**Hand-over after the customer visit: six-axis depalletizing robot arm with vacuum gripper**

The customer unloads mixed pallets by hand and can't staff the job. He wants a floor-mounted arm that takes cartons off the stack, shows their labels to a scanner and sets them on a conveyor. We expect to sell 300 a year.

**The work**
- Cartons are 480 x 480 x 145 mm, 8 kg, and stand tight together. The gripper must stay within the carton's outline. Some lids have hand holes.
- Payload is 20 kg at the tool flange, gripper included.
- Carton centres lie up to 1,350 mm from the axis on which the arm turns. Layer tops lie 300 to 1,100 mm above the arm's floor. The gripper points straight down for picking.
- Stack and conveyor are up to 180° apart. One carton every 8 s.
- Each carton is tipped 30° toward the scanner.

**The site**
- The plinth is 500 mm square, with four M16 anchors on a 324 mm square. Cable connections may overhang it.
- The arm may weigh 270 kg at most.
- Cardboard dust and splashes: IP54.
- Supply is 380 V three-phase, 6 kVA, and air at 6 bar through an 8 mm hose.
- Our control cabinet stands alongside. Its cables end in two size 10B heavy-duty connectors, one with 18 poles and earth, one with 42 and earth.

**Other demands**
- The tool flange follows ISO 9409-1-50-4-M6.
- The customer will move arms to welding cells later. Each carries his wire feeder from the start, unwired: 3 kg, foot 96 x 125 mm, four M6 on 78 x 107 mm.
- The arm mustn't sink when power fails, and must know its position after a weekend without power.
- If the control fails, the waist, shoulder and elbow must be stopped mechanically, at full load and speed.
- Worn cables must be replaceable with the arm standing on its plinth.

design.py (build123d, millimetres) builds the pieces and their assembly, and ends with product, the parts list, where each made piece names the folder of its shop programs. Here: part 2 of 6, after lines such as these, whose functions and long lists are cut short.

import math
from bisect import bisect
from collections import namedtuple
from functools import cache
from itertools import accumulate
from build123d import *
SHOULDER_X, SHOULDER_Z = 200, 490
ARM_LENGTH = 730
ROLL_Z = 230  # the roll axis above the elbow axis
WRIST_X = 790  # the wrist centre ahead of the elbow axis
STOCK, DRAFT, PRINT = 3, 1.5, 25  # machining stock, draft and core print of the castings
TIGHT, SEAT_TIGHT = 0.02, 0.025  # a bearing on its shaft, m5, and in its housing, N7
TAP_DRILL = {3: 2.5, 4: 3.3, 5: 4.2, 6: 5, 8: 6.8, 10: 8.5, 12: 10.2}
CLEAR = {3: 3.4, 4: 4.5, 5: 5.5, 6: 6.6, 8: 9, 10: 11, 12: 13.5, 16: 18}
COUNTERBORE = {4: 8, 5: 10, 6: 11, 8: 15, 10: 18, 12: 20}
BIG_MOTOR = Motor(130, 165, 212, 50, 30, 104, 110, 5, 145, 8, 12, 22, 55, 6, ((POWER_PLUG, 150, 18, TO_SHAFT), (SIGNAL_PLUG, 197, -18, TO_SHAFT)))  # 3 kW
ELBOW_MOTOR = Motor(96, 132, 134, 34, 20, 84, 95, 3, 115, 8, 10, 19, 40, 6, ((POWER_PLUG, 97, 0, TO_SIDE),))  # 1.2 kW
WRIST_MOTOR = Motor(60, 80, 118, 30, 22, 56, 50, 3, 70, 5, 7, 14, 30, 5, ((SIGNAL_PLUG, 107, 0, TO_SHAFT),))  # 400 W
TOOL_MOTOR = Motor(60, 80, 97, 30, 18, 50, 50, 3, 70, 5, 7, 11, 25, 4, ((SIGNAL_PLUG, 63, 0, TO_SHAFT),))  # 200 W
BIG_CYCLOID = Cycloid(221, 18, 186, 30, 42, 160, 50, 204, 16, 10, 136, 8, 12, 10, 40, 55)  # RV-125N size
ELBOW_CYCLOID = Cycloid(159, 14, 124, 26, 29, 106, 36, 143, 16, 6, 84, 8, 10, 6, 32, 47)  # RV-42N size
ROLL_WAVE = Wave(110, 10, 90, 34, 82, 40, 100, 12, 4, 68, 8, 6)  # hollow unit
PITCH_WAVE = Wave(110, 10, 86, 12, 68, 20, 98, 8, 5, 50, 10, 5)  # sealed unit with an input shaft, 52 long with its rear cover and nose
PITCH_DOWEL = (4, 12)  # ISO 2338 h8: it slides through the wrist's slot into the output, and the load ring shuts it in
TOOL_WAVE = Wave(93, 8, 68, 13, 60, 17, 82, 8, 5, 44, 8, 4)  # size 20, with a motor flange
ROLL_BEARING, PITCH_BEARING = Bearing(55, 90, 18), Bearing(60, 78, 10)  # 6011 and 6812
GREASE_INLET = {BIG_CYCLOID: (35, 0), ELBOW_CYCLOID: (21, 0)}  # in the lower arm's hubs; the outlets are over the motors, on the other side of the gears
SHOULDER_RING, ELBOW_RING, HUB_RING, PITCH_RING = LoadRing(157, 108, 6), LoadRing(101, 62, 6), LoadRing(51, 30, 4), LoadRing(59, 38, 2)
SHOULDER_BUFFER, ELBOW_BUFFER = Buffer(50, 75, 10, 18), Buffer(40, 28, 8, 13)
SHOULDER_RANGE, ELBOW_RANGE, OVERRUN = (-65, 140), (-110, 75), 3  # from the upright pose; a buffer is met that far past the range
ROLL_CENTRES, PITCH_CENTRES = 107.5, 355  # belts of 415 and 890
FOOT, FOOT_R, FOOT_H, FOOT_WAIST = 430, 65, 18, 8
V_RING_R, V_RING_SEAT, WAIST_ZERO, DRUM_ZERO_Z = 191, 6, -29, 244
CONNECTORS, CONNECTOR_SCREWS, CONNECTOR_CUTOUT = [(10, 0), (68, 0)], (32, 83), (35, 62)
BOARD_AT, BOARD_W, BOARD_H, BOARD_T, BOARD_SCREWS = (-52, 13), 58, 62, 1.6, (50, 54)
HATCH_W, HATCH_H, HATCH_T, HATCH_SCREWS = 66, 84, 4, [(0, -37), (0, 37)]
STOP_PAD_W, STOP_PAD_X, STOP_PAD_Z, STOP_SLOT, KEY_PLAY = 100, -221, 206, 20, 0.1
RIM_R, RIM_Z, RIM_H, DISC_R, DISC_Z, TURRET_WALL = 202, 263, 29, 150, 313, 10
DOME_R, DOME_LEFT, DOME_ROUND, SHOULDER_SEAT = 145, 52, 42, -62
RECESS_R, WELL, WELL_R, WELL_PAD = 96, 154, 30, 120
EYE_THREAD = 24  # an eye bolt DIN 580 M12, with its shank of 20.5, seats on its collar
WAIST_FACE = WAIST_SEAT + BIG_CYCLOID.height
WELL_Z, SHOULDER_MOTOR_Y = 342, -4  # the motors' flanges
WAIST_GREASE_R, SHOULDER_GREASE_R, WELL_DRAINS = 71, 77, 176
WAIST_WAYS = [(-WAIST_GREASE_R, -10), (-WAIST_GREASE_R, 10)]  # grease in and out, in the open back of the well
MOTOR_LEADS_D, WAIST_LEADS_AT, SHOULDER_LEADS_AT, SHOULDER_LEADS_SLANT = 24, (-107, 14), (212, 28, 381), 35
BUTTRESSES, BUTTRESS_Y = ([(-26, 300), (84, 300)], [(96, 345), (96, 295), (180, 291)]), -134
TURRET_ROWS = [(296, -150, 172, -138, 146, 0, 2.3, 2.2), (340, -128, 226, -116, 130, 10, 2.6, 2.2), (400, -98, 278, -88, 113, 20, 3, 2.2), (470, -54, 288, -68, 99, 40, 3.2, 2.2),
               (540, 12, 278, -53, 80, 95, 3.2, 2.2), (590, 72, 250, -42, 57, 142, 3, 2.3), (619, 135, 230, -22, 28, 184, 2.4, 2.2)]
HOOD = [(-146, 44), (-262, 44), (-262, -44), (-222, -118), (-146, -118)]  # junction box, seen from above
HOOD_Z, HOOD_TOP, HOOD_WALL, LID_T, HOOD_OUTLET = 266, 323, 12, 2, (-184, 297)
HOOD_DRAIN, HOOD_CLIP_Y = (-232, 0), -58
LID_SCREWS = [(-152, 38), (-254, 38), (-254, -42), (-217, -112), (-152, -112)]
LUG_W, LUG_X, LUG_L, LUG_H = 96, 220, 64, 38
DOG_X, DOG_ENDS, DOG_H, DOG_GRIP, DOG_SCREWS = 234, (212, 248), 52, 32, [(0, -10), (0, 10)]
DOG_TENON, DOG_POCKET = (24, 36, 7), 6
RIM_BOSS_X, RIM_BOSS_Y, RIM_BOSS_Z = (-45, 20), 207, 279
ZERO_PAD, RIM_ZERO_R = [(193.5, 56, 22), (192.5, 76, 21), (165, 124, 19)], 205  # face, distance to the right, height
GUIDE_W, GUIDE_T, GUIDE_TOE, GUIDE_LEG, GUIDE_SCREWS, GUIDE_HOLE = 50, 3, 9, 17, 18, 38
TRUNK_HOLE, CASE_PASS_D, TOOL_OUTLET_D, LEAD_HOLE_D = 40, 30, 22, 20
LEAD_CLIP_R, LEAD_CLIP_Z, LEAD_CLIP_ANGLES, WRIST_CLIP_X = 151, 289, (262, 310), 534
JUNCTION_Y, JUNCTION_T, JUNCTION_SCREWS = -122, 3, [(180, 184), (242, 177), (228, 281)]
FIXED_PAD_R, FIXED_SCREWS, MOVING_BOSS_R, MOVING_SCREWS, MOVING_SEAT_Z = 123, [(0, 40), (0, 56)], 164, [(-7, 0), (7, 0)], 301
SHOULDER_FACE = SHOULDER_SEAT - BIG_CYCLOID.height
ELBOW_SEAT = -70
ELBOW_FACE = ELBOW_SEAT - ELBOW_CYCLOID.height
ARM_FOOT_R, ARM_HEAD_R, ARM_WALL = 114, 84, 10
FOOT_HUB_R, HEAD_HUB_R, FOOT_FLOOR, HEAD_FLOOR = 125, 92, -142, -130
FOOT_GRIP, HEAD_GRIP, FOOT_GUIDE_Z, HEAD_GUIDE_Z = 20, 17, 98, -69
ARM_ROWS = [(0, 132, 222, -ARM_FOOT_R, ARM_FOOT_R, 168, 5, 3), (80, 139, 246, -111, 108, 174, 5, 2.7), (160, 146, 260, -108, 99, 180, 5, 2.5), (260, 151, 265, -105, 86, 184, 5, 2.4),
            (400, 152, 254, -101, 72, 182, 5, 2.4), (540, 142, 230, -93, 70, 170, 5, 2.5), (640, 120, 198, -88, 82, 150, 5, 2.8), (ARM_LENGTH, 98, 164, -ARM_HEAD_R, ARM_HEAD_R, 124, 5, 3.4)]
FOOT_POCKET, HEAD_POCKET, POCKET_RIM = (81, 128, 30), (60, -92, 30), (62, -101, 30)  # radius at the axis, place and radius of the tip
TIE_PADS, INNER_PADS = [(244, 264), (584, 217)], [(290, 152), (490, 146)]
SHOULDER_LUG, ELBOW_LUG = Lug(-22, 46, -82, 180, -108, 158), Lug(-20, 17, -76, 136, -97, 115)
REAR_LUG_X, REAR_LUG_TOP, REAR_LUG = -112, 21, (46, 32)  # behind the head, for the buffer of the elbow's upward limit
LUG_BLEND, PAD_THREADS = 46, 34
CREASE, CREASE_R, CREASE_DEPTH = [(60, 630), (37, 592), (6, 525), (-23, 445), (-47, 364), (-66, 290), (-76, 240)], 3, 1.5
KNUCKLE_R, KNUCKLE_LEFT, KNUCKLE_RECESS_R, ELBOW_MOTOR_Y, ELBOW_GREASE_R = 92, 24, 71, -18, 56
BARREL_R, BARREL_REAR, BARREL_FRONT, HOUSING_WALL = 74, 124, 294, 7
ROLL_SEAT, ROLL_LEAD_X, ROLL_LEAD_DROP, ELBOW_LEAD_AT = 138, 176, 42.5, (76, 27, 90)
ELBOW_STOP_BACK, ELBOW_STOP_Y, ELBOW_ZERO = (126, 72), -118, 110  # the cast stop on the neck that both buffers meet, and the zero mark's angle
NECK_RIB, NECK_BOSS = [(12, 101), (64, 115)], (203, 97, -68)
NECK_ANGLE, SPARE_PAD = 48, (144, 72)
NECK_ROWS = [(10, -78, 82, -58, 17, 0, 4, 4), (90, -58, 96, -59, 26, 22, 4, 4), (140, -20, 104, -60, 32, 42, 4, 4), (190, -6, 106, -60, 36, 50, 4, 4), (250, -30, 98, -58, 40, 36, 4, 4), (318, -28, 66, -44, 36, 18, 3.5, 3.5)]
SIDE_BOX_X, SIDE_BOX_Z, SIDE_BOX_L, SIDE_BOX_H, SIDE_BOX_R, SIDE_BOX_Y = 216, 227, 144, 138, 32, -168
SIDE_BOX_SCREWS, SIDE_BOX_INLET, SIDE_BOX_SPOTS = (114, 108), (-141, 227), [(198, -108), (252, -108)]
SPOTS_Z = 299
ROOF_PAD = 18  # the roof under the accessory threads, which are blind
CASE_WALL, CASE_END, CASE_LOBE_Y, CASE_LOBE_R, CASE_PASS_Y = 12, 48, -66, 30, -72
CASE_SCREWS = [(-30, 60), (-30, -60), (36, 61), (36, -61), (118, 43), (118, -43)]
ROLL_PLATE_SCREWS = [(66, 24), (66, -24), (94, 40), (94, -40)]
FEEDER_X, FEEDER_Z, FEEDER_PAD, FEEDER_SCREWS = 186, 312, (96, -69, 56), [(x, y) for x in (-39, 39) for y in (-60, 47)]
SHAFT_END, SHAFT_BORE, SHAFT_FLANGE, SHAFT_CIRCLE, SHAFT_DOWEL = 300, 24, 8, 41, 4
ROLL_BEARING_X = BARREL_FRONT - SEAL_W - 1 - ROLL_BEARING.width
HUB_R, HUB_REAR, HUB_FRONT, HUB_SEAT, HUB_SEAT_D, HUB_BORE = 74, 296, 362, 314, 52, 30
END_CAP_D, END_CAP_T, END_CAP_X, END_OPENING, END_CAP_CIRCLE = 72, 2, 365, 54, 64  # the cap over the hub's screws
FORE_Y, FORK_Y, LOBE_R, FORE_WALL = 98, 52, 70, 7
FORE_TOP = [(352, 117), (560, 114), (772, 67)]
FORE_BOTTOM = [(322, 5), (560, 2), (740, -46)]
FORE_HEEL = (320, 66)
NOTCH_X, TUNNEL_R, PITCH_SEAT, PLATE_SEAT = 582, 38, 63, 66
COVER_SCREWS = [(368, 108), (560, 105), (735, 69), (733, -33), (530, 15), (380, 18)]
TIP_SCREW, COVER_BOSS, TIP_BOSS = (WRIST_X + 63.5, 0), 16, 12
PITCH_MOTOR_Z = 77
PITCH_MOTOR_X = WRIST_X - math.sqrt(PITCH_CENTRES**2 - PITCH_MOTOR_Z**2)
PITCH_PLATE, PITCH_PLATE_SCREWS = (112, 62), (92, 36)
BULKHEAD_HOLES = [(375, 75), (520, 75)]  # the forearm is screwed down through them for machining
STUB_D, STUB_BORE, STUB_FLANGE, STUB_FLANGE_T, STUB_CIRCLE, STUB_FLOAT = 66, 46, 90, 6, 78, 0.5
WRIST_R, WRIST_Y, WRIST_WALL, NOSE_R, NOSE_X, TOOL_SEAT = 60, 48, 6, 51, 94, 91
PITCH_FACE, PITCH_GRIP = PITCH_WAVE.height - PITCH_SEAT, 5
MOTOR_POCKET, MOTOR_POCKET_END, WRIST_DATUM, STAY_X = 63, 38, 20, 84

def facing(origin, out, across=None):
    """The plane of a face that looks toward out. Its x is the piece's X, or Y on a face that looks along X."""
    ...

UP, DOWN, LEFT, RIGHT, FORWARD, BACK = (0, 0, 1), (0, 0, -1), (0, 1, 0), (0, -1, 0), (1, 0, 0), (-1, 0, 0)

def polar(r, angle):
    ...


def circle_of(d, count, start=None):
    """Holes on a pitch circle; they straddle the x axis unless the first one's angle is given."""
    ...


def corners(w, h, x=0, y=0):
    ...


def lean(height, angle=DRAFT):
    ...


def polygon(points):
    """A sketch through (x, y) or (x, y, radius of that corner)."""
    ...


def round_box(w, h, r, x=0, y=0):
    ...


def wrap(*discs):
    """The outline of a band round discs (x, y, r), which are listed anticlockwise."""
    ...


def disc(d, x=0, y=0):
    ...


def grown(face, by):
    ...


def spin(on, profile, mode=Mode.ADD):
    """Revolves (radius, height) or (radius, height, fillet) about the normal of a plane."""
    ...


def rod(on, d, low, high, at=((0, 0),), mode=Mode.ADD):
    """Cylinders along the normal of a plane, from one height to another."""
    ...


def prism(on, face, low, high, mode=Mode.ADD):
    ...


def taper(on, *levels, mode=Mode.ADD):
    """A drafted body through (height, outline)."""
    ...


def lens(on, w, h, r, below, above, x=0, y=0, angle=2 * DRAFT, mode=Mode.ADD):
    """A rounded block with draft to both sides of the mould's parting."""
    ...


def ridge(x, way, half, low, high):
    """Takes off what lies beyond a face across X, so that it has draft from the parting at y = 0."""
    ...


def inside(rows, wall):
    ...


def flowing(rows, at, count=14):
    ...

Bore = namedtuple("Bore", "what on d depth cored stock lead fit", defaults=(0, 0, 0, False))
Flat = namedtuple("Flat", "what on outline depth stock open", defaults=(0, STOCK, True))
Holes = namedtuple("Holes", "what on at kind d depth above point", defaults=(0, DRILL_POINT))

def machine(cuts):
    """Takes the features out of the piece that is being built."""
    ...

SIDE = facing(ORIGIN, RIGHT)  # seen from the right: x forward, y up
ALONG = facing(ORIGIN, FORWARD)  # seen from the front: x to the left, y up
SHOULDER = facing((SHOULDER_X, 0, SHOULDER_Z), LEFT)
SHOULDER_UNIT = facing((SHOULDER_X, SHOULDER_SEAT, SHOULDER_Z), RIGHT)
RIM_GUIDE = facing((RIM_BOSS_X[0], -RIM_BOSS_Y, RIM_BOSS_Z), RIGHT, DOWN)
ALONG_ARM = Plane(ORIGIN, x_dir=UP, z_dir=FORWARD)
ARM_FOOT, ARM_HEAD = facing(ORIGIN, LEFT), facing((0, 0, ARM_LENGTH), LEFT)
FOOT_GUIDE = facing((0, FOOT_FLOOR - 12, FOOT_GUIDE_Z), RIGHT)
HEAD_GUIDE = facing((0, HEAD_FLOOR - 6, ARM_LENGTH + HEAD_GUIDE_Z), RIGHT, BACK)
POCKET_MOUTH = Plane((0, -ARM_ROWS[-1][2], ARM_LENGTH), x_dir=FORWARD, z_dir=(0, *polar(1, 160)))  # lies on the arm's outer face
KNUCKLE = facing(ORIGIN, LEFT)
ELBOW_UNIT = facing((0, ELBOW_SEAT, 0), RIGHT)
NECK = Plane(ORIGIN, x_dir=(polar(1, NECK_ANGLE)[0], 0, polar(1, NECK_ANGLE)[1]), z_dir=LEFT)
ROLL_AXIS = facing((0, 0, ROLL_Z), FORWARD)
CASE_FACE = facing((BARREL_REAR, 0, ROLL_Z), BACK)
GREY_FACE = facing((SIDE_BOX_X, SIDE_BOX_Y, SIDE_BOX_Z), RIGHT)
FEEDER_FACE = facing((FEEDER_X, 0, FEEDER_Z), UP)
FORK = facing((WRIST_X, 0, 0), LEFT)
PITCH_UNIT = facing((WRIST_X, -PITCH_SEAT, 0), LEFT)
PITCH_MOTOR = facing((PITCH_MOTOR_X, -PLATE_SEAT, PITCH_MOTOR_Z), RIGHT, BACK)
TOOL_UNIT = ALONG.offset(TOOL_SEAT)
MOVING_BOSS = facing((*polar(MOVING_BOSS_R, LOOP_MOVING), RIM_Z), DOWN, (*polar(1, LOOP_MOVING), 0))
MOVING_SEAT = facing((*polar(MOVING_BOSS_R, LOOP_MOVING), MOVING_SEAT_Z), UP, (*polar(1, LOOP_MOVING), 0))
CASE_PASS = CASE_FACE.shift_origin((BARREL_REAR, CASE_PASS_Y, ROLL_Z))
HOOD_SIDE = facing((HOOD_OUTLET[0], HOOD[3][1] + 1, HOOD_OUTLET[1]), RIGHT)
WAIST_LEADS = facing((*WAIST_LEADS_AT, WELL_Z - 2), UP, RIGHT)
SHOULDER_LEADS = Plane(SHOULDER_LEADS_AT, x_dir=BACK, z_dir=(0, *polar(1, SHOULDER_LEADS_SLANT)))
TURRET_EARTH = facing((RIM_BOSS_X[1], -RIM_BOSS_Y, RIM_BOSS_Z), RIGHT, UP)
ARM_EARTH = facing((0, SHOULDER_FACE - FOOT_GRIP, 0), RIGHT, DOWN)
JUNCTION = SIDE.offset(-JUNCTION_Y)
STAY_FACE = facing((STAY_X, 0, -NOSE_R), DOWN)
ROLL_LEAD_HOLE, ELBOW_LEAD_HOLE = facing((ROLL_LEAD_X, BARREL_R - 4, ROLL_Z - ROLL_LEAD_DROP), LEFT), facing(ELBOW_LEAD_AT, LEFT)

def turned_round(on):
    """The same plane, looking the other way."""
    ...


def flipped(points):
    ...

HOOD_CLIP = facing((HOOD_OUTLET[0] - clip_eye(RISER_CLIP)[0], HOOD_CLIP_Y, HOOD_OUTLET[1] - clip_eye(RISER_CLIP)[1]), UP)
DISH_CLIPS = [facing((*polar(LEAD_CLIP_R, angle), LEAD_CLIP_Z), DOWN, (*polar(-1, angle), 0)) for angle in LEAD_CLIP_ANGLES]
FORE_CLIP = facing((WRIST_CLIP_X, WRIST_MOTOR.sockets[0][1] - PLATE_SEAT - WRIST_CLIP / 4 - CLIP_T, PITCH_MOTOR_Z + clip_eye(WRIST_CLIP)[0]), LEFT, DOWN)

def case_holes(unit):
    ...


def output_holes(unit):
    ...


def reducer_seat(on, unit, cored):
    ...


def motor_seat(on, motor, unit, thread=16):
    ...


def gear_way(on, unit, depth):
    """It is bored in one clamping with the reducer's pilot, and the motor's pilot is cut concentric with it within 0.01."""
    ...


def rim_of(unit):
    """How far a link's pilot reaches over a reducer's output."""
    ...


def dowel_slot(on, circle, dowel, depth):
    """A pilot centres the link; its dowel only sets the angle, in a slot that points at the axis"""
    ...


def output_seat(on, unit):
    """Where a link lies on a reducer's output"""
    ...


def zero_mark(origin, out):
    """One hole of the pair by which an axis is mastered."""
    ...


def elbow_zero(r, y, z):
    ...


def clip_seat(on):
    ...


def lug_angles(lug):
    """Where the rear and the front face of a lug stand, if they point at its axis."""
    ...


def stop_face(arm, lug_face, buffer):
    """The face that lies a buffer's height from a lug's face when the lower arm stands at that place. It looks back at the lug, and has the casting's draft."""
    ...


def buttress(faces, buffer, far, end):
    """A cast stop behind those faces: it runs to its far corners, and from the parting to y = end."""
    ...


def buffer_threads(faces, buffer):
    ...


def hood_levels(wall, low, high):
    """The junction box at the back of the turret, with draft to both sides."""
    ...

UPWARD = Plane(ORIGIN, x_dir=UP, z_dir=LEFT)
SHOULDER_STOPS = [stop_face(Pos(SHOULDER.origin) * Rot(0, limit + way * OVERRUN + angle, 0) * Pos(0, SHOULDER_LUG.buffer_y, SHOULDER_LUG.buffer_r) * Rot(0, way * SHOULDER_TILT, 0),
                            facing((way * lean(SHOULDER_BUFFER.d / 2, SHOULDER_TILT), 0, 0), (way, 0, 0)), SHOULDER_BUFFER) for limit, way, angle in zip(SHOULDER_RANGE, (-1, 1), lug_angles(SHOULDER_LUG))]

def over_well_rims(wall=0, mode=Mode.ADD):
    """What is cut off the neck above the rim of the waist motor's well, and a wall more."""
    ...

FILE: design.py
@cache
def turret_skin():
    with BuildPart() as part:
        spin(Plane.XY, [(0, RIM_Z - STOCK), (RIM_R, RIM_Z - STOCK), (RIM_R, RIM_Z + RIM_H, 6), (DISC_R, DISC_Z, 30), (0, DISC_Z + 6)])
        add(flowing(TURRET_ROWS, UPWARD))
        shoulder = SHOULDER_SEAT + 2
        spin(SHOULDER, [(0, shoulder), (DOME_R - 13, shoulder), (DOME_R - 3, shoulder + 24, 40), (DOME_R, 0), (DOME_R - 2, DOME_LEFT, DOME_ROUND), (0, DOME_LEFT)])
        for face, far in zip(SHOULDER_STOPS, BUTTRESSES):
            buttress([face], SHOULDER_BUFFER, far, BUTTRESS_Y)
        # Room for the arm's hub, and the ring that the reducer lies on
        spin(SHOULDER, [(0, shoulder + 0.5), (FOOT_HUB_R + 4, shoulder + 0.5, 3), (FOOT_HUB_R + 9, -RIM_R), (0, -RIM_R)], Mode.SUBTRACT)
        spin(SHOULDER, [(0, 0), (BIG_CYCLOID.d / 2 + 4, 0), (BIG_CYCLOID.d / 2 + 2, SHOULDER_SEAT - STOCK), (0, SHOULDER_SEAT - STOCK)])
        taper(SIDE, *hood_levels(0, HOOD_Z, HOOD_TOP + STOCK + 1))
        taper(SIDE, *[(y, round_box(LUG_L - 2 * lean(y), LUG_H - 2 * lean(y), 3, LUG_X, RIM_Z - STOCK + LUG_H / 2)) for y in (-LUG_W / 2, 0, LUG_W / 2)])  # carries the stop dog
        for x in RIM_BOSS_X:
            for way in (1, -1):
                taper(SIDE, (way * (RIM_R - 24), round_box(24, 31, 5, x, RIM_BOSS_Z)), (way * (RIM_BOSS_Y + 2), round_box(22, 29, 5, x, RIM_BOSS_Z)))
        taper(SIDE, *[(y, round_box(16, h, 3, x - 8, RIM_BOSS_Z - 2)) for x, y, h in ZERO_PAD])  # pad of the waist's zero mark
        spin(facing(SHOULDER.origin, UP), [(0, DOME_R - 20), (16, DOME_R - 20), (14, DOME_R + 6), (0, DOME_R + 6)])  # boss of the lifting eye
    return part.part


@cache
def turret_room():
    """The dish under the disc, the hollow of neck and dome, and the junction box"""
    with BuildPart() as part:
        spin(SHOULDER, [(RECESS_R, -46), (DOME_R - 16, -46, 10), (DOME_R - TURRET_WALL, 0), (DOME_R - TURRET_WALL - 2, DOME_LEFT - TURRET_WALL, 30), (RECESS_R, DOME_LEFT - TURRET_WALL)])
        add(flowing([(290, -128, 146, -122, 126, 0, 2.3, 2.2), *inside(TURRET_ROWS[1:4], TURRET_WALL + 2)], UPWARD, 8))
        spin(SHOULDER, [(0, -RIM_R), (FOOT_HUB_R + 19, -RIM_R), (FOOT_HUB_R + 14, -49), (BIG_CYCLOID.d / 2 + 4, -49, 4), (BIG_CYCLOID.d / 2 + 4, -30), (RECESS_R + 9, -20), (RECESS_R + 11, RIM_R), (0, RIM_R)], Mode.SUBTRACT)
        prism(Plane.XY, round_box(WELL + 20, WELL + 20, WELL_R + 10), RIM_Z, SHOULDER_Z + DOME_R, Mode.SUBTRACT)
        prism(Plane.XY, round_box(WELL, 76, 12, -WELL / 2), RIM_Z, SHOULDER_Z, Mode.SUBTRACT)
        over_well_rims(TURRET_WALL - 1, Mode.SUBTRACT)
        inner, cored, rim = RIM_R - 11, BIG_CYCLOID.output / 2 - STOCK, WAIST_FACE - rim_of(BIG_CYCLOID) - STOCK
        spin(Plane.XY, [(0, RIM_Z - PRINT), (inner, RIM_Z - PRINT), (inner, RIM_Z + RIM_H - 8, 5), (DISC_R - 3, DISC_Z - 11, 20), (BIG_CYCLOID.spigot / 2 + 2, DISC_Z - 10), (BIG_CYCLOID.spigot / 2, rim),
                        (cored, rim), (cored, WAIST_FACE - STOCK), (0, WAIST_FACE - STOCK)])
        taper(SIDE, *hood_levels(HOOD_WALL, HOOD_Z + 9, HOOD_TOP + PRINT))
        front = HOOD[0][0]
        prism(SIDE, polygon([(front - HOOD_WALL - 2, DISC_Z), (front, DISC_Z - 14), (front - HOOD_WALL - 2, DISC_Z - 18)]), -30, 30)  # eases the way up into the junction box
        rod(MOVING_BOSS, 36, RIM_Z - DISC_Z, STOCK, mode=Mode.SUBTRACT)
        for on in DISH_CLIPS:
            rod(on, 16, LEAD_CLIP_Z - DISC_Z, 2, mode=Mode.SUBTRACT)
        prism(Plane.XY, round_box(MOTOR_LEADS_D + 4, MOTOR_LEADS_D + 8, 10, *WAIST_LEADS_AT), DISC_Z - 16, WELL_Z - 14)  # under the seal of the waist motor's leads
        rod(SHOULDER_LEADS, MOTOR_LEADS_D + 18, -12, 40, mode=Mode.SUBTRACT)
        rod(facing(SHOULDER.origin, UP), 28, RECESS_R, DOME_R, mode=Mode.SUBTRACT)  # keeps the lifting eye's thread blind
        rod(HOOD_CLIP, 16, -10, 2, mode=Mode.SUBTRACT)
    return part.part


@cache
def well_room():
    """The waist motor's well. It is open at the back, where water runs off and the grease gun goes in."""
    with BuildPart() as part:
        prism(Plane.XY, round_box(WELL, WELL, WELL_R), WELL_Z - 2, SHOULDER_Z + DOME_R)
        prism(Plane.XY, round_box(WELL_PAD - 2, WELL_PAD - 2, 11), WELL_Z - 3, WELL_Z + STOCK, Mode.SUBTRACT)
        prism(Plane.XY, round_box(90, 64, 10, -WELL / 2 - 30), WELL_Z - 2, SHOULDER_Z)
        over_well_rims()
        with BuildPart(mode=Mode.SUBTRACT):
            buttress(SHOULDER_STOPS[:1], SHOULDER_BUFFER, BUTTRESSES[0], BUTTRESS_Y)
            prism(Plane.XY, round_box(WELL, WELL, WELL_R), RIM_Z, SHOULDER_Z + DOME_R, Mode.SUBTRACT)
        rod(Plane.XY, BIG_CYCLOID.hub - 6, WAIST_FACE - 8, WELL_Z + 10)
    return part.part


@cache
def shoulder_room():
    """The reducer's room and the motor's recess."""
    with BuildPart() as part:
        cored, floor, way = BIG_CYCLOID.spigot / 2 - STOCK, SHOULDER_SEAT + BIG_CYCLOID.spigot_l + 4, BIG_CYCLOID.hub / 2 - STOCK
        spin(SHOULDER, [(0, SHOULDER_SEAT - PRINT), (cored - 1, SHOULDER_SEAT - PRINT), (cored, SHOULDER_SEAT - STOCK), (cored, floor, 2), (way, floor), (way, SHOULDER_MOTOR_Y + STOCK),
                        (RECESS_R + 1, SHOULDER_MOTOR_Y + STOCK, 4), (RECESS_R - 2, 125), (0, 125)])
        rod(SHOULDER_LEADS, MOTOR_LEADS_D + 6, 0, 50)
    return part.part


def turret_cuts():
    under, well, left = facing((0, 0, WAIST_FACE), DOWN), facing((0, 0, WELL_Z), UP), SHOULDER.offset(SHOULDER_MOTOR_Y)
    top, sole = Plane.XY.offset(HOOD_TOP), facing((0, 0, RIM_Z), DOWN)
    return [*output_seat(under, BIG_CYCLOID), gear_way(under, BIG_CYCLOID, 22),
            Bore("sole of the rim", sole, 2 * RIM_R + 2, 0, 2 * RIM_R - 24, STOCK + 2),
            Flat("seat of the stop dog", sole, round_box(LUG_L + 12, LUG_W + 16, 11, LUG_X), stock=STOCK + 2, open=False),
            Flat("pocket of the stop dog", sole, round_box(DOG_TENON[0] + KEY_PLAY, DOG_TENON[1] + KEY_PLAY, DOG_TENON[2] - 0.5, DOG_X), DOG_POCKET, 0, False),
            Holes("dog screws", sole.offset(-DOG_POCKET), [(DOG_X + x, y) for x, y in DOG_SCREWS], "tap", 10, 20),
            Bore("chain end face", MOVING_BOSS, 40, 0, 0, STOCK + 1),
            Holes("chain end bolt holes", MOVING_BOSS, MOVING_SCREWS, "drill", CLEAR[6], MOVING_SEAT_Z - RIM_Z + 1),
            Holes("their seats", MOVING_SEAT.offset(DISC_Z - MOVING_SEAT_Z), MOVING_SCREWS, "flat", 12, DISC_Z - MOVING_SEAT_Z),
            *[cut for on in (HOOD_CLIP, *DISH_CLIPS) for cut in clip_seat(on)],
            Flat("waist motor seat", well, round_box(WELL_PAD, WELL_PAD, 12), open=False, stock=STOCK + 1),
            *motor_seat(well, BIG_MOTOR, BIG_CYCLOID),
            Holes("bolt holes", under, output_holes(BIG_CYCLOID), "drill", CLEAR[BIG_CYCLOID.out_screw], FOOT_GRIP + 1),
            Holes("counterbores", well, output_holes(BIG_CYCLOID), "flat", COUNTERBORE[BIG_CYCLOID.out_screw], WELL_Z - WAIST_FACE - FOOT_GRIP),
            Holes("grease port faces", well, WAIST_WAYS, "flat", 12, 3),
            Holes("grease inlet and outlet", well.offset(-3), WAIST_WAYS, "tap", 6, 11),
            Holes("grease ways", well.offset(-3), WAIST_WAYS, "drill", TAP_DRILL[6], WELL_Z - WAIST_FACE - 2),
            Holes("way for the waist motor's leads", WAIST_LEADS, [(0, 0)], "flat", MOTOR_LEADS_D, 14, 1),
            Flat("top of the junction box", top, round_box(140, 186, 11, HOOD[0][0] - 66, -37), stock=STOCK + 2, open=False),
            Holes("lid screws", top, LID_SCREWS, "tap", 4, 10),
            Holes("lifting eye face", facing((SHOULDER_X, 0, SHOULDER_Z + DOME_R + 7), UP), [(0, 0)], "flat", 30, 3),
            Holes("lifting eye", facing((SHOULDER_X, 0, SHOULDER_Z + DOME_R + 4), UP), [(0, 0)], "tap", 12, EYE_THREAD),
            Bore("shoulder reducer seat", SHOULDER_UNIT, BIG_CYCLOID.d + 7, 0, BIG_CYCLOID.spigot - 10, STOCK + 1),
            *reducer_seat(SHOULDER_UNIT, BIG_CYCLOID, BIG_CYCLOID.spigot - 2 * STOCK), gear_way(SHOULDER_UNIT.offset(-BIG_CYCLOID.spigot_l - 4), BIG_CYCLOID, 12),
            Holes("outlet face", HOOD_SIDE.offset(4), [(0, 0)], "flat", TRUNK_HOLE + 6, 4),
            Holes("cable outlet", HOOD_SIDE, [(0, 0)], "flat", TRUNK_HOLE, HOOD_WALL + 2),
            Holes("guide face", RIM_GUIDE.offset(3), [(0, 0)], "flat", 40, 3),
            Holes("earth face", TURRET_EARTH.offset(3), [(0, 0)], "flat", 40, 3), Holes("earth screw", TURRET_EARTH, [(0, 0)], "tap", 5, 10),
            Holes("accessory threads", facing((0, RIM_BOSS_Y + 2, RIM_BOSS_Z), LEFT), [(x, 0) for x in RIM_BOSS_X], "tap", 6, 10),
            Holes("guide screws", RIM_GUIDE, guide_screws(), "tap", 5, 9),
            Bore("shoulder motor seat", left, BIG_MOTOR.corner + 5, 0, BIG_CYCLOID.hub - 6, STOCK + 1),
            *motor_seat(left, BIG_MOTOR, BIG_CYCLOID),
            Holes("grease outlet", left, [(0, -SHOULDER_GREASE_R)], "tap", 6, 11),
            Holes("grease way", left, [(0, -SHOULDER_GREASE_R)], "drill", TAP_DRILL[6], 26)]


def clamp_holes():
    """The turret is screwed down through them for machining; they are plugged afterwards"""
    return [(Plane.XY.offset(WELL_Z - 2), circle_of(WELL_DRAINS, 4), WELL_Z - DISC_Z + 10), (Plane.XY.offset(HOOD_Z + 9), [HOOD_DRAIN], 12)]


def turret_drains():
    return [cut for on, at, deep in clamp_holes() for cut in (Holes("clamping holes", on, at, "drill", TAP_DRILL[6], deep, 1), Holes("their plugs", on, at, "tap", 6, 11, 1))]


def turret_holes():
    """Those that lie along none of its axes."""
    return [*buffer_threads(SHOULDER_STOPS, SHOULDER_BUFFER), Holes("way for the shoulder motor's leads", SHOULDER_LEADS, [(0, 0)], "drill", MOTOR_LEADS_D, 14),
            zero_mark((*polar(RIM_ZERO_R, WAIST_ZERO), RIM_BOSS_Z - 2), (*polar(1, WAIST_ZERO), 0)), zero_mark((SHOULDER_X + DOME_R - 0.5, -20, SHOULDER_Z), FORWARD)]


def guide_screws():
    return [(-GUIDE_SCREWS / 2, 0), (GUIDE_SCREWS / 2, 0)]


def make_turret():
    with BuildPart() as part:
        add(turret_skin())
        for room in (turret_room(), well_room(), shoulder_room()):
            add(room, mode=Mode.SUBTRACT)
        machine(turret_cuts() + turret_drains() + turret_holes())
    return part.part


# ---------------------------------------------------------------- Lower arm
def arm_rows(wall=0):
    """The arm's rows with both round ends."""
    def end(row, radius, way, inner, outer):
        x, y0, y1, _, _, widest, n0, n1 = row
        for f in (0.9, 0.72, 0.5, 0.3, 0.12):
            s = math.sqrt(1 - f * f)
            yield x + way * (radius - wall) * s, y0 + wall + inner * s, y1 - wall + outer * s, -(radius - wall) * f, (radius - wall) * f, widest + (inner + outer) / 2 * s, n0, n1
    return [*reversed(list(end(ARM_ROWS[0], ARM_FOOT_R, -1, -2, -26))), *inside(ARM_ROWS, wall), *end(ARM_ROWS[-1], ARM_HEAD_R, 1, -8, -18)]


def stop_lug(lug, root, inner, z, way, r=10, more=0):
    """It stands above (1) or below (-1) the hub at that height, from the radius inner and from y = root."""
    lens(ALONG, lug.y - root, lug.r - inner, r, lug.rear - more, lug.front + more, (lug.y + root) / 2, z + way * (lug.r + inner) / 2)


@cache
def arm_skin():
    with BuildPart() as part:
        add(flowing(arm_rows(), ALONG_ARM, 36))
        for on, r, seat, floor in ((ARM_FOOT, FOOT_HUB_R, SHOULDER_SEAT, FOOT_FLOOR - 20), (ARM_HEAD, HEAD_HUB_R, ELBOW_SEAT - 2, HEAD_FLOOR)):
            spin(on, [(0, seat + STOCK + 1), (r, seat + STOCK), (r, floor + 34, 30), (r - 22, floor), (0, floor)])
        stop_lug(ELBOW_LUG, -138, HEAD_HUB_R - 18, ARM_LENGTH, -1)
        with BuildPart():
            stop_lug(SHOULDER_LUG, -170, FOOT_HUB_R - 24, 0, 1, 18, 10)
            prism(SIDE, polygon([(0, 0), *[polar(FOOT, 90 - angle) for angle in lug_angles(SHOULDER_LUG)]]), 0, FOOT, Mode.INTERSECT)
        spin(facing((0, 0, SHOULDER_LUG.buffer_r), LEFT), [(0, -160), (LUG_BLEND + 22, -160), (LUG_BLEND, -140, 6), (0, -139)])  # blend round the lug
        w, h = REAR_LUG
        rear_lug = lambda x, more: (REAR_LUG_X + x, round_box(w + 2 * more, h + 2 * more, 3, ELBOW_LUG.y - w / 2, ARM_LENGTH + REAR_LUG_TOP - h / 2))
        taper(ALONG, rear_lug(-21, -lean(21)), rear_lug(50, lean(50)))
        for z, y in TIE_PADS:
            lens(ALONG, 18, 16, 5, -26, 26, 4 - y, z, angle=4)
        for z, y in INNER_PADS:
            lens(ALONG, 12, 14, 3, -36, 6, -2 - y, z)
    return part.part


def pocket_outline(pocket, z, less=0):
    radius, tip, tip_r = pocket
    return wrap((0, z, radius - less), (0, z + tip, tip_r - less))


def heads_d(unit):
    return unit.out_circle + COUNTERBORE[unit.out_screw] + (2 if unit == BIG_CYCLOID else 0)


@cache
def arm_room():
    """The hollow of the arm, open at its two pockets."""
    with BuildPart() as part:
        add(flowing(arm_rows(ARM_WALL)[1:-1], ALONG_ARM, 26))
        for on, r, floor in ((ARM_FOOT, FOOT_HUB_R, FOOT_FLOOR), (ARM_HEAD, HEAD_HUB_R, HEAD_FLOOR)):
            rod(on, 2 * r - 2, floor - 0.5, 0, mode=Mode.SUBTRACT)
        prism(SIDE, pocket_outline(FOOT_POCKET, 0), 170, 290)
        prism(SIDE, pocket_outline(HEAD_POCKET, ARM_LENGTH), 146, 235)
        taper(POCKET_MOUTH, *[(z, pocket_outline(POCKET_RIM, 0, less)) for z, less in ((-14, 4), (16, -14))])  # the upper pocket's bevelled rim
        rod(SIDE, 2 * FOOT_POCKET[0] - 2, -FOOT_FLOOR, 180)
        prism(SIDE, pocket_outline((HEAD_POCKET[0], HEAD_GUIDE_Z, 33), ARM_LENGTH, 1), -HEAD_FLOOR, 150)
        rod(SIDE, heads_d(BIG_CYCLOID) + 1, FOOT_GRIP + STOCK - SHOULDER_FACE, 180)
        rod(SIDE, heads_d(ELBOW_CYCLOID) + 1, HEAD_GRIP + STOCK - ELBOW_FACE, 150, [(0, ARM_LENGTH)])
        for on in (FOOT_GUIDE, HEAD_GUIDE):
            rod(on, 32, -16, 2, mode=Mode.SUBTRACT)
    return part.part


@cache
def shroud_room(unit, seat, z):
    """The hollow in a hub that hides its reducer."""
    with BuildPart() as part:
        r, heads, face = unit.d / 2 + 4, seat - unit.flange - unit.screw - 3, seat - unit.height
        rim = face + rim_of(unit) + STOCK
        spin(facing((0, 0, z), LEFT), [(0, seat + PRINT + 1), (r, seat + PRINT), (r, heads, 3), (unit.spigot / 2 + 4, heads), (unit.spigot / 2 + 4, rim, 2), (unit.output / 2 - STOCK, rim), (unit.output / 2 - STOCK, face + STOCK), (0, face + STOCK)])
    return part.part


ELBOW_BUFFERS = [Plane((REAR_LUG_X, ELBOW_LUG.buffer_y, ARM_LENGTH + REAR_LUG_TOP), x_dir=LEFT, z_dir=(-polar(1, DRAFT)[1], 0, polar(1, DRAFT)[0])),
                 facing((ELBOW_LUG.front, ELBOW_LUG.buffer_y, ARM_LENGTH - ELBOW_LUG.buffer_r), FORWARD)]


def arm_cuts():
    cuts = [*buffer_threads(ELBOW_BUFFERS, ELBOW_BUFFER), Holes("earth screw", ARM_EARTH, [(0, 0)], "tap", 5, 10),
            zero_mark((FOOT_HUB_R, SHOULDER_SEAT - 10, 0), FORWARD), elbow_zero(HEAD_HUB_R, ELBOW_SEAT - 10, ARM_LENGTH)]
    for unit, hub, r, seat, end, grip in ((BIG_CYCLOID, ARM_FOOT, FOOT_HUB_R, SHOULDER_SEAT, SHOULDER_SEAT, FOOT_GRIP), (ELBOW_CYCLOID, ARM_HEAD, HEAD_HUB_R, ELBOW_SEAT, ELBOW_SEAT - 2, HEAD_GRIP)):
        face = hub.offset(seat - unit.height)
        heads = turned_round(face).offset(grip)
        cuts += [Bore("end of the shroud", hub.offset(end), 2 * r + 4, 0, unit.d + 4, STOCK + 2), *output_seat(face, unit),
                 Bore("seat of the screws' heads", heads, heads_d(unit), 0, 0, STOCK + 1), Holes("bolt holes", heads, output_holes(unit), "drill", CLEAR[unit.out_screw], grip + 1),
                 Holes("grease inlet", heads, [GREASE_INLET[unit]], "tap", 6, grip + 2)]
    cuts += [Holes("threads for cable ties", SIDE.offset(y + 5), [(way * PAD_THREADS / 2, z) for way in (1, -1)], "tap", 5, 9) for z, y in TIE_PADS]
    for on in (FOOT_GUIDE, HEAD_GUIDE):
        cuts += [Bore("guide face", on, 34, 0, 0, STOCK), Holes("guide screws", on, guide_screws(), "tap", 5, 9)]
    return cuts


def crease_path():
    hits = [arm_skin().find_intersection_points(Axis((x, -FOOT, z), LEFT))[0] for x, z in CREASE]
    return Edge.make_spline([point + normal * (CREASE_R - CREASE_DEPTH) for point, normal in hits])


def make_lower_arm():
    with BuildPart() as part:
        add(arm_skin())
        for room in (arm_room(), shroud_room(BIG_CYCLOID, SHOULDER_SEAT, 0), shroud_room(ELBOW_CYCLOID, ELBOW_SEAT, ARM_LENGTH)):
            add(room, mode=Mode.SUBTRACT)
        machine(arm_cuts())
        path = crease_path()
        sweep(Plane(path @ 0, z_dir=path % 0) * disc(2 * CREASE_R), path, mode=Mode.SUBTRACT)
        with Locations(path @ 0, path @ 1):
            Sphere(CREASE_R + 0.02, mode=Mode.SUBTRACT)
    return part.part


# ---------------------------------------------------------------- Elbow housing
def case_outline(less=0):
    """The belt case of the roll drive, about the roll axis."""
    r = 26
    ends = [(ROLL_CENTRES + CASE_END - r, z, r - less) for z in (r - CASE_END, CASE_END - r)]
    return wrap(*ends, (0, 0.8, BARREL_R - less), (CASE_LOBE_Y, 0, CASE_LOBE_R - less), (0, -0.8, BARREL_R - less))


def side_box(y, wall=0, corner=0):
    less = wall - lean(y - SIDE_BOX_Y, 1.1)
    return -y, round_box(SIDE_BOX_L - 2 * less, SIDE_BOX_H - 2 * less, SIDE_BOX_R + corner - less, SIDE_BOX_X, SIDE_BOX_Z)


def belt_case():
    with BuildPart() as part:
        prism(ROLL_AXIS, case_outline(), BARREL_REAR - 3 * STOCK, BARREL_REAR + CASE_WALL + 2 * STOCK)
        for x, way in ((BARREL_REAR - 2, -1), (BARREL_REAR + CASE_WALL - 1, 1)):
            ridge(x, way, ROLL_CENTRES + CASE_END + 1, 0, FEEDER_Z)
    return part.part


ELBOW_STOP_FACES = [stop_face(Rot(0, -limit - way * OVERRUN, 0) * Pos(0, 0, -ARM_LENGTH), face, ELBOW_BUFFER) for limit, way, face in zip(ELBOW_RANGE, (-1, 1), ELBOW_BUFFERS)]

@cache
def elbow_skin():
    with BuildPart() as part:
        seat = ELBOW_SEAT - STOCK
        spin(KNUCKLE, [(0, seat), (KNUCKLE_R - 2, seat), (KNUCKLE_R, 0), (KNUCKLE_R - 1, KNUCKLE_LEFT, 12), (0, KNUCKLE_LEFT)])
        add(flowing(NECK_ROWS, NECK, 11))
        buttress(ELBOW_STOP_FACES, ELBOW_BUFFER, [ELBOW_STOP_BACK], ELBOW_STOP_Y)
        spin(KNUCKLE, [(0, seat), (HEAD_HUB_R + 3, seat), (HEAD_HUB_R + 5, ELBOW_STOP_Y - 1), (0, ELBOW_STOP_Y - 1)], Mode.SUBTRACT)  # room for the arm's hub
        taper(SIDE, *[(y, wrap(*[(x, z, 8 - lean(y, 3)) for x, z in NECK_RIB])) for y in (0, 44)])
        spin(facing((NECK_BOSS[0], 0, NECK_BOSS[1]), RIGHT), [(0, 30), (12, 30), (10, -NECK_BOSS[2], 2), (0, -NECK_BOSS[2])])
        add(belt_case())
        spin(ROLL_LEAD_HOLE, [(0, -30), (15, -30), (14, -1), (0, -1)])  # boss for the seal of the roll motor's lead
        rod(ROLL_AXIS, 2 * BARREL_R, BARREL_REAR, BARREL_FRONT + 2 * STOCK)
        ridge(BARREL_FRONT + STOCK - 0.5, 1, BARREL_R + 1, 0, FEEDER_Z)
        prism(ROLL_AXIS, wrap((-40, 0, 24), (CASE_PASS_Y, 0, CASE_PASS_D / 2 + HOUSING_WALL)), BARREL_REAR + 2, BARREL_REAR + 28)
        taper(SIDE, side_box(0), side_box(SIDE_BOX_Y - STOCK))
        lens(SIDE, 90, 62, 10, -48, 14, *SPARE_PAD, angle=4)  # accessory pad
        (rear, y), (front, _) = SIDE_BOX_SPOTS
        taper(SIDE, *[(far, round_box(front - rear + 32 + 2 * more, 12 + 2 * more, 2, (front + rear) / 2, SPOTS_Z - 5.5)) for far, more in ((0, lean(y, 1.3)), (17 - y, 0))])  # pad on the side box's roof
        length, right, left = FEEDER_PAD
        lens(SIDE, length + 4, 56, 6, -left, -right, FEEDER_X, FEEDER_Z + STOCK - 27, angle=DRAFT)
    return part.part


@cache
def elbow_room():
    """The hollow of neck, barrel and side box"""
    with BuildPart() as part:
        add(flowing(inside([(45, -60, 88, -58, 21, 14, 4, 4), *NECK_ROWS[1:-1]], HOUSING_WALL + 1), NECK, 9))
        rod(KNUCKLE, 2 * KNUCKLE_R - 20, -100, 100, mode=Mode.SUBTRACT)
        rod(ROLL_AXIS, 2 * BARREL_R - 2 * HOUSING_WALL, BARREL_REAR - 20, ROLL_SEAT + 15, mode=Mode.SUBTRACT)
        inner, rear, front = BARREL_R - HOUSING_WALL, ROLL_WAVE.spigot / 2 - STOCK, ROLL_BEARING.outside / 2 - 4
        spin(ROLL_AXIS, [(0, BARREL_REAR - PRINT), (rear, BARREL_REAR - PRINT - 1), (rear, ROLL_SEAT + 16), (inner - 1, ROLL_SEAT + 16, 5), (inner - 1, ROLL_BEARING_X - 5, 5), (front, ROLL_BEARING_X - 5), (front, BARREL_FRONT + PRINT), (0, BARREL_FRONT + PRINT + 1)])
        taper(SIDE, side_box(-BARREL_R + 2, HOUSING_WALL + 1, 20), side_box(SIDE_BOX_Y - PRINT, HOUSING_WALL + 1, 20))
        prism(SIDE, round_box(100, 92, 20, SIDE_BOX_X - 6, ROLL_Z - 8), 30, BARREL_R + 4)
        for x, y in SIDE_BOX_SPOTS:
            rod(Plane.XY.offset(SIDE_BOX_Z + SIDE_BOX_H / 2), 20, -ROOF_PAD, 0, [(x, y)], Mode.SUBTRACT)
        for x, z in JUNCTION_SCREWS:  # ears of the junction plate
            out = Vector(x - SIDE_BOX_X, z - SIDE_BOX_Z).normalized() * 20
            prism(JUNCTION, wrap((x, z, 6), (x + out.X, z + out.Y, 8)), -JUNCTION_T - 12, -JUNCTION_T - 2, Mode.SUBTRACT)
        rod(JUNCTION, 10, -JUNCTION_T - 3, 2 - JUNCTION_T, JUNCTION_SCREWS, Mode.SUBTRACT)
    return part.part


@cache
def knuckle_room():
    with BuildPart() as part:
        cored, floor, way = ELBOW_CYCLOID.spigot / 2 - STOCK, ELBOW_SEAT + ELBOW_CYCLOID.spigot_l + 3, ELBOW_CYCLOID.hub / 2 - STOCK
        spin(KNUCKLE, [(0, ELBOW_SEAT - PRINT), (cored - 1, ELBOW_SEAT - PRINT), (cored, ELBOW_SEAT - STOCK), (cored, floor, 1.5), (way, floor), (way, ELBOW_MOTOR_Y + STOCK),
                       (KNUCKLE_RECESS_R + 1, ELBOW_MOTOR_Y + STOCK, 2), (KNUCKLE_RECESS_R - 1, KNUCKLE_LEFT + PRINT), (0, KNUCKLE_LEFT + PRINT)])
    return part.part


SIDE_INLET = facing((SIDE_BOX_X - SIDE_BOX_L / 2, SIDE_BOX_INLET[0], SIDE_BOX_INLET[1]), BACK)


def elbow_cuts():
    left, front, spots = KNUCKLE.offset(ELBOW_MOTOR_Y), ROLL_AXIS.offset(BARREL_FRONT), Plane.XY.offset(SPOTS_Z)
    sunk, (length, right, far) = ROLL_SEAT - BARREL_REAR, FEEDER_PAD
    return [Bore("elbow reducer seat", ELBOW_UNIT, 2 * HEAD_HUB_R + 6, 0, ELBOW_CYCLOID.spigot - 10, STOCK + 1),
            *reducer_seat(ELBOW_UNIT, ELBOW_CYCLOID, ELBOW_CYCLOID.spigot - 2 * STOCK), gear_way(ELBOW_UNIT.offset(-ELBOW_CYCLOID.spigot_l - 3), ELBOW_CYCLOID, 13),
            Flat("face of the side box", GREY_FACE, round_box(SIDE_BOX_L + 4, SIDE_BOX_H + 4, SIDE_BOX_R), stock=STOCK + 1),
            Holes("cover screws", GREY_FACE, corners(*SIDE_BOX_SCREWS), "tap", 4, 10),
            Holes("junction plate seats", JUNCTION, JUNCTION_SCREWS, "flat", 12, JUNCTION_T), Holes("junction plate screws", JUNCTION.offset(-JUNCTION_T), JUNCTION_SCREWS, "tap", 4, 8),
            Holes("accessory thread", facing((NECK_BOSS[0], NECK_BOSS[2], NECK_BOSS[1]), RIGHT), [(0, 0)], "tap", 6, 10),
            Bore("elbow motor seat", left, ELBOW_MOTOR.corner + 4, 0, ELBOW_CYCLOID.hub - 6, STOCK + 1),
            *motor_seat(left, ELBOW_MOTOR, ELBOW_CYCLOID, 17),
            Holes("grease outlet", left, [(0, -ELBOW_GREASE_R)], "tap", 6, 26),
            Holes("way for the roll motor's lead", ROLL_LEAD_HOLE, [(0, 0)], "flat", LEAD_HOLE_D, 36),
            Holes("way for the elbow motor's lead", ELBOW_LEAD_HOLE, [(0, 0)], "flat", LEAD_HOLE_D, 14, 4),
            Flat("face of the belt case", CASE_FACE, case_outline(-2), stock=STOCK + 3, open=False),
            Flat("window for the roll motor", CASE_FACE, round_box(WRIST_MOTOR.square + 6, WRIST_MOTOR.square + 4, 11, ROLL_CENTRES + 1), CASE_WALL + 3, 0, False),
            Bore("room for the reducer's flange", CASE_FACE, ROLL_WAVE.d + 1, sunk, ROLL_WAVE.spigot - 2 * STOCK),
            Bore("roll reducer pilot", CASE_FACE.offset(-sunk), ROLL_WAVE.spigot, 18, ROLL_WAVE.spigot - 2 * STOCK, lead=0.5, fit=True),
            Holes("reducer screws", CASE_FACE.offset(-sunk), case_holes(ROLL_WAVE), "tap", ROLL_WAVE.screw, 12),
            Holes("motor plate screws", CASE_FACE, ROLL_PLATE_SCREWS, "tap", 5, 16),
            Holes("belt cover screws", CASE_FACE, CASE_SCREWS, "tap", 4, 16),
            Holes("way for the wrist's cables", CASE_PASS, [(0, 0)], "flat", CASE_PASS_D, 44),
            Holes("inlet face", SIDE_INLET.offset(2), [(0, 0)], "flat", TRUNK_HOLE + 6, 2),
            Holes("cable inlet", SIDE_INLET, [(0, 0)], "flat", TRUNK_HOLE, 16),
            Bore("front of the barrel", front, 2 * BARREL_R + 4, 0, ROLL_BEARING.outside - 12, STOCK + 3),
            Bore("bearing and seal seat", front, ROLL_BEARING.outside, BARREL_FRONT - ROLL_BEARING_X, ROLL_BEARING.outside - 8, lead=1, fit=True),
            Bore("datum bore", ROLL_AXIS.offset(ROLL_BEARING_X), ROLL_BEARING.outside - 4, 6, ROLL_BEARING.outside - 8, fit=True),
            Flat("feeder pad", FEEDER_FACE, round_box(length + 12, far - right + 12, 11, 0, (far + right) / 2), stock=STOCK + 2, open=False),
            Holes("feeder screws", FEEDER_FACE, FEEDER_SCREWS, "tap", 6, 12),
            Holes("accessory spot faces", spots.offset(3), SIDE_BOX_SPOTS, "flat", 26, 3.5),
            Holes("accessory threads", spots, SIDE_BOX_SPOTS, "tap", 8, 11)]


def elbow_zeros():
    return [elbow_zero(KNUCKLE_R - 0.5, ELBOW_SEAT + 20, 0), zero_mark((BARREL_FRONT - 10, BARREL_R, ROLL_Z), LEFT)]


def make_elbow_housing():
    with BuildPart() as part:
        add(elbow_skin())
        for room in (elbow_room(), knuckle_room()):
            add(room, mode=Mode.SUBTRACT)
        machine(elbow_cuts() + elbow_zeros())
    return part.part


# ---------------------------------------------------------------- Forearm
@cache
def forearm_outline():
    with BuildSketch() as sketch:
        with BuildLine():
            ThreePointArc(*FORE_TOP)
            Polyline(FORE_TOP[2], (WRIST_X, 0), FORE_BOTTOM[2])
            ThreePointArc(*FORE_BOTTOM)
            Polyline(FORE_BOTTOM[0], FORE_HEEL, FORE_TOP[0])
        make_face()
        with Locations((WRIST_X, 0)):
            Circle(LOBE_R)
        fillet(sketch.vertices().filter_by(lambda v: v.X < 400), 16)
        fillet(sketch.vertices().filter_by(lambda v: 700 < v.X < WRIST_X), 24)
    return grown(sketch.sketch.face(), 0)


@cache
def forearm_skin():
    with BuildPart() as part:
        side = FORE_Y + STOCK
        taper(SIDE, (-side, forearm_outline()), (0, grown(forearm_outline(), lean(side, 2))), (side, forearm_outline()))
        spin(ALONG, [(0, HUB_REAR - 2 * STOCK), (HUB_R, HUB_REAR - 2 * STOCK), (HUB_R, HUB_SEAT + 2, 20), (HUB_R - 12, HUB_FRONT - 12, 12), (HUB_R - 26, HUB_FRONT - 1), (TUNNEL_R + 2, END_CAP_X), (0, END_CAP_X + STOCK)])
        ridge(HUB_REAR - STOCK + 0.5, -1, HUB_R + 1, -HUB_R - 1, HUB_R + 1)
    return part.part


def fork_gap(wall=0):
    """The gap of the fork, seen from above: it runs back to a rounded point."""
    y, end, r = FORK_Y - 20, WRIST_X + LOBE_R + PRINT, 20 + wall
    return wrap((NOTCH_X + 24, 0, r + 4), (WRIST_X - 100, -y, r), (end, -y, r), (end, y, r), (WRIST_X - 100, y, r))


@cache
def gap_room(wall=0):
    """The gap, and the tunnel under the arch."""
    with BuildPart() as part:
        prism(Plane.XY, fork_gap(wall), -LOBE_R - PRINT, FORE_TOP[0][1] + PRINT)
        prism(ALONG, wrap((0, 0, TUNNEL_R + wall), (0, -30, TUNNEL_R + wall)), END_CAP_X - wall, WRIST_X - 90)
    return part.part


@cache
def forearm_room():
    """The side pockets, the motor bay and the hollow of the hub"""
    with BuildPart() as part:
        prism(SIDE, grown(forearm_outline(), -FORE_WALL), -FORE_Y - PRINT, FORE_Y + PRINT)
        rod(SIDE, COVER_BOSS, -2 * FORE_Y, 2 * FORE_Y, COVER_SCREWS, Mode.SUBTRACT)
        rod(SIDE, TIP_BOSS, -2 * FORE_Y, 2 * FORE_Y, [TIP_SCREW], Mode.SUBTRACT)
        prism(SIDE, round_box(PITCH_PLATE[0] + 60, 140, 1, PITCH_MOTOR_X + 10, 60), PLATE_SEAT - 9, PLATE_SEAT - STOCK, Mode.SUBTRACT)  # bulkhead of the pitch motor
        for way in (-1, 1):
            prism(SIDE, round_box(20, 54, 4, PITCH_MOTOR_X + way * PITCH_PLATE_SCREWS[0] / 2, PITCH_MOTOR_Z), PLATE_SEAT - 12, PLATE_SEAT + STOCK, Mode.SUBTRACT)
        add(gap_room(FORE_WALL), mode=Mode.SUBTRACT)
        prism(FORE_CLIP, wrap((0, 0, 6), (-20, 0, 6)), -15, -1, Mode.SUBTRACT)  # lug of the wrist leads' clip
        rod(FORE_CLIP, 11, -2, 2, mode=Mode.SUBTRACT)
        rod(FORK, 2 * LOBE_R - 6, -PITCH_SEAT - STOCK, PITCH_SEAT + STOCK, mode=Mode.SUBTRACT)
        prism(SIDE, round_box(WRIST_MOTOR.square + 8, WRIST_MOTOR.square + 3, 10, PITCH_MOTOR_X, PITCH_MOTOR_Z), PLATE_SEAT - 14, PLATE_SEAT + 6)
        rod(FORK, PITCH_WAVE.spigot - 2 * STOCK, -FORE_Y, 4 - FORK_Y)
        rod(FORK, STUB_D - 2 * STOCK, FORK_Y - 4, FORE_Y)
        cored = END_OPENING / 2
        spin(ALONG, [(0, HUB_REAR - PRINT - 1), (HUB_BORE / 2 - STOCK, HUB_REAR - PRINT), (HUB_BORE / 2 - STOCK, HUB_SEAT + STOCK), (HUB_R - 14, HUB_SEAT + STOCK, 4), (HUB_R - 22, HUB_FRONT - 9, 10),
                     (cored, HUB_FRONT - 9, 3), (cored, END_CAP_X + 4), (0, END_CAP_X + 4)])
    return part.part


def cover_screws():
    return [*COVER_SCREWS, TIP_SCREW]


def shaft_holes():
    return circle_of(SHAFT_CIRCLE, 8)


def forearm_cuts():
    rear, cuts = turned_round(ALONG).offset(-HUB_REAR), []
    for side, points, outline in ((SIDE, cover_screws(), forearm_outline()), (turned_round(SIDE), flipped(cover_screws()), forearm_outline().mirror(Plane.XZ))):
        cuts += [Flat("cover face", side.offset(FORE_Y), grown(outline, 2), stock=STOCK + 1), Holes("cover screws", side.offset(FORE_Y), points, "tap", 4, 12)]
    right, left, plate = turned_round(PITCH_UNIT), FORK.offset(PITCH_SEAT), PITCH_MOTOR
    return [*cuts,
            Bore("pitch reducer seat", right, PITCH_WAVE.d + 2, 0, PITCH_WAVE.spigot - 10, STOCK + 1),
            Bore("pitch reducer pilot", right, PITCH_WAVE.spigot, PITCH_SEAT - FORK_Y + 1, PITCH_WAVE.spigot - 2 * STOCK, lead=0.5, fit=True),
            Holes("reducer screws", right, case_holes(PITCH_WAVE), "tap", PITCH_WAVE.screw, 15),
            *[Flat("motor plate pad", plate, round_box(26, 60, 7, way * PITCH_PLATE_SCREWS[0] / 2), stock=STOCK + 1, open=False) for way in (-1, 1)],
            Holes("motor plate screws", plate, corners(*PITCH_PLATE_SCREWS), "tap", 5, 16),
            Bore("stub axle seat", left, STUB_FLANGE + 2, 0, STUB_D - 10, STOCK + 1),
            Bore("stub axle pilot", left, STUB_D, PITCH_SEAT - FORK_Y + 1, STUB_D - 2 * STOCK, lead=0.5, fit=True),
            Holes("stub axle screws", left, circle_of(STUB_CIRCLE, 4), "tap", 5, 15), *clip_seat(FORE_CLIP),
            Bore("rear of the hub", rear, 2 * HUB_R + 4, 0, HUB_BORE - 8, STOCK + 3),
            Bore("roll shaft pilot", rear, ROLL_BEARING.bore, SHAFT_END - HUB_REAR, HUB_BORE - 2 * STOCK, lead=0.5, fit=True),
            Bore("cable way", rear.offset(HUB_REAR - SHAFT_END), HUB_BORE, HUB_SEAT - SHAFT_END + 4, HUB_BORE - 2 * STOCK),
            Holes("bolt holes", rear.offset(HUB_REAR - SHAFT_END), shaft_holes(), "drill", CLEAR[6], HUB_SEAT - SHAFT_END + 4),
            dowel_slot(rear.offset(HUB_REAR - SHAFT_END), SHAFT_CIRCLE, SHAFT_DOWEL, 7),
            Holes("end cap screws", ALONG.offset(END_CAP_X), circle_of(END_CAP_CIRCLE, 4), "tap", 3, 8)]


def bulkhead_holes():
    return [Holes("clamping holes", SIDE.offset(PLATE_SEAT - STOCK), BULKHEAD_HOLES, "drill", CLEAR[6], 8, 1)]


def forearm_zeros():
    return [zero_mark((HUB_REAR + 7, HUB_R, 0), LEFT), zero_mark((WRIST_X, -FORK_Y - 5, -LOBE_R - 1.6), DOWN)]


def make_forearm():
    with BuildPart() as part:
        add(forearm_skin())
        for room in (forearm_room(), gap_room()):
            add(room, mode=Mode.SUBTRACT)
        machine(bulkhead_holes() + forearm_cuts() + forearm_zeros())
        rod(ALONG, HUB_SEAT_D, HUB_SEAT, HUB_SEAT + STOCK + 1, mode=Mode.SUBTRACT)  # seat of the screws' heads, faced from behind
    return part.part


# ---------------------------------------------------------------- Wrist housing
@cache
def wrist_skin():
    with BuildPart() as part:
        end = WRIST_Y + 2
        spin(KNUCKLE, [(0, -end), (WRIST_R - 7, -end), (WRIST_R - 1, 10 - end, 10), (WRIST_R, 0), (WRIST_R - 1, end - 10, 10), (WRIST_R - 7, end), (0, end)])
        spin(ALONG, [(0, 0), (NOSE_R - 7, 0), (NOSE_R - 3, NOSE_X - 24, 4), (NOSE_R, NOSE_X - 18, 3), (NOSE_R, NOSE_X + 2 * STOCK), (0, NOSE_X + 2 * STOCK)])
        ridge(NOSE_X + 1.8, 1, NOSE_R + 1, -NOSE_R - 1, NOSE_R + 1)
    return part.part


@cache
def wrist_room():
    """The room of the tool motor"""
    with BuildPart() as part:
        half, r, cored = TOOL_MOTOR.square / 2 + STOCK, WRIST_R - WRIST_WALL, MOTOR_POCKET - 2 * STOCK
        spin(KNUCKLE, [(0, -half), (r, -half, 4), (r, WRIST_Y - PITCH_BEARING.width - 3, 4), (PITCH_BEARING.outside / 2 - STOCK, WRIST_Y - PITCH_BEARING.width - 3), (PITCH_BEARING.outside / 2 - STOCK, WRIST_Y + PRINT), (0, WRIST_Y + PRINT)])
        prism(ALONG, round_box(cored, cored, 6), 20, NOSE_X + PRINT)
    return part.part


def wrist_cuts():
    right, left, nose = SIDE.offset(WRIST_Y), KNUCKLE.offset(WRIST_Y), ALONG.offset(NOSE_X)
    return [Bore("right face", right, 2 * WRIST_R - 6, 0, 0, STOCK + 1),
            Bore("output pilot", right, PITCH_WAVE.output, WRIST_Y + PITCH_FACE, 0, lead=0.5, fit=True),
            Bore("left face", left, 2 * WRIST_R - 6, 0, PITCH_BEARING.outside - 10, STOCK),
            Bore("bearing seat", left, PITCH_BEARING.outside - SEAT_TIGHT, PITCH_BEARING.width, PITCH_BEARING.outside - 2 * STOCK, lead=0.5, fit=True),
            Holes("bolt holes", SIDE.offset(-PITCH_FACE), output_holes(PITCH_WAVE), "drill", CLEAR[PITCH_WAVE.out_screw], PITCH_GRIP + 1),
            dowel_slot(SIDE.offset(-PITCH_FACE), PITCH_WAVE.out_circle, PITCH_DOWEL[0], PITCH_GRIP + 1),
            Bore("datum bore", SIDE.offset(-PITCH_FACE), WRIST_DATUM, PITCH_GRIP + 6, fit=True),
            Bore("seat of the load ring", KNUCKLE.offset(PITCH_FACE + PITCH_GRIP), PITCH_RING.outside + 1, 0, WRIST_DATUM - 2, 6),
            Bore("nose", nose, 2 * NOSE_R + 4, 0, MOTOR_POCKET - 2 * STOCK, STOCK),
            Bore("tool reducer pilot", nose, TOOL_WAVE.d, NOSE_X - TOOL_SEAT, MOTOR_POCKET - 2 * STOCK, lead=0.5, fit=True),
            Flat("pocket of the tool motor", TOOL_UNIT, round_box(MOTOR_POCKET, MOTOR_POCKET, 8.5), TOOL_SEAT - MOTOR_POCKET_END, 0, False),
            Holes("reducer screws", TOOL_UNIT, case_holes(TOOL_WAVE), "tap", TOOL_WAVE.screw, 10)]


def wrist_holes():
    return [zero_mark((0, 11 - WRIST_Y, 0.5 - WRIST_R), DOWN), zero_mark((STAY_X, 0, NOSE_R), UP), Holes("screw of the swivel's stay", STAY_FACE, [(0, 0)], "tap", 4, 10)]


def make_wrist_housing():
    with BuildPart() as part:
        add(wrist_skin())
        add(wrist_room(), mode=Mode.SUBTRACT)
        machine(wrist_cuts() + wrist_holes())
    return part.part


# ---------------------------------------------------------------- Sheet pieces
def connector_holes():
    return [spot for u, v in CONNECTORS for spot in corners(*CONNECTOR_SCREWS, u, v)]


def hatch_holes():
    return [(BOARD_AT[0] + u, BOARD_AT[1] + v) for u, v in HATCH_SCREWS]
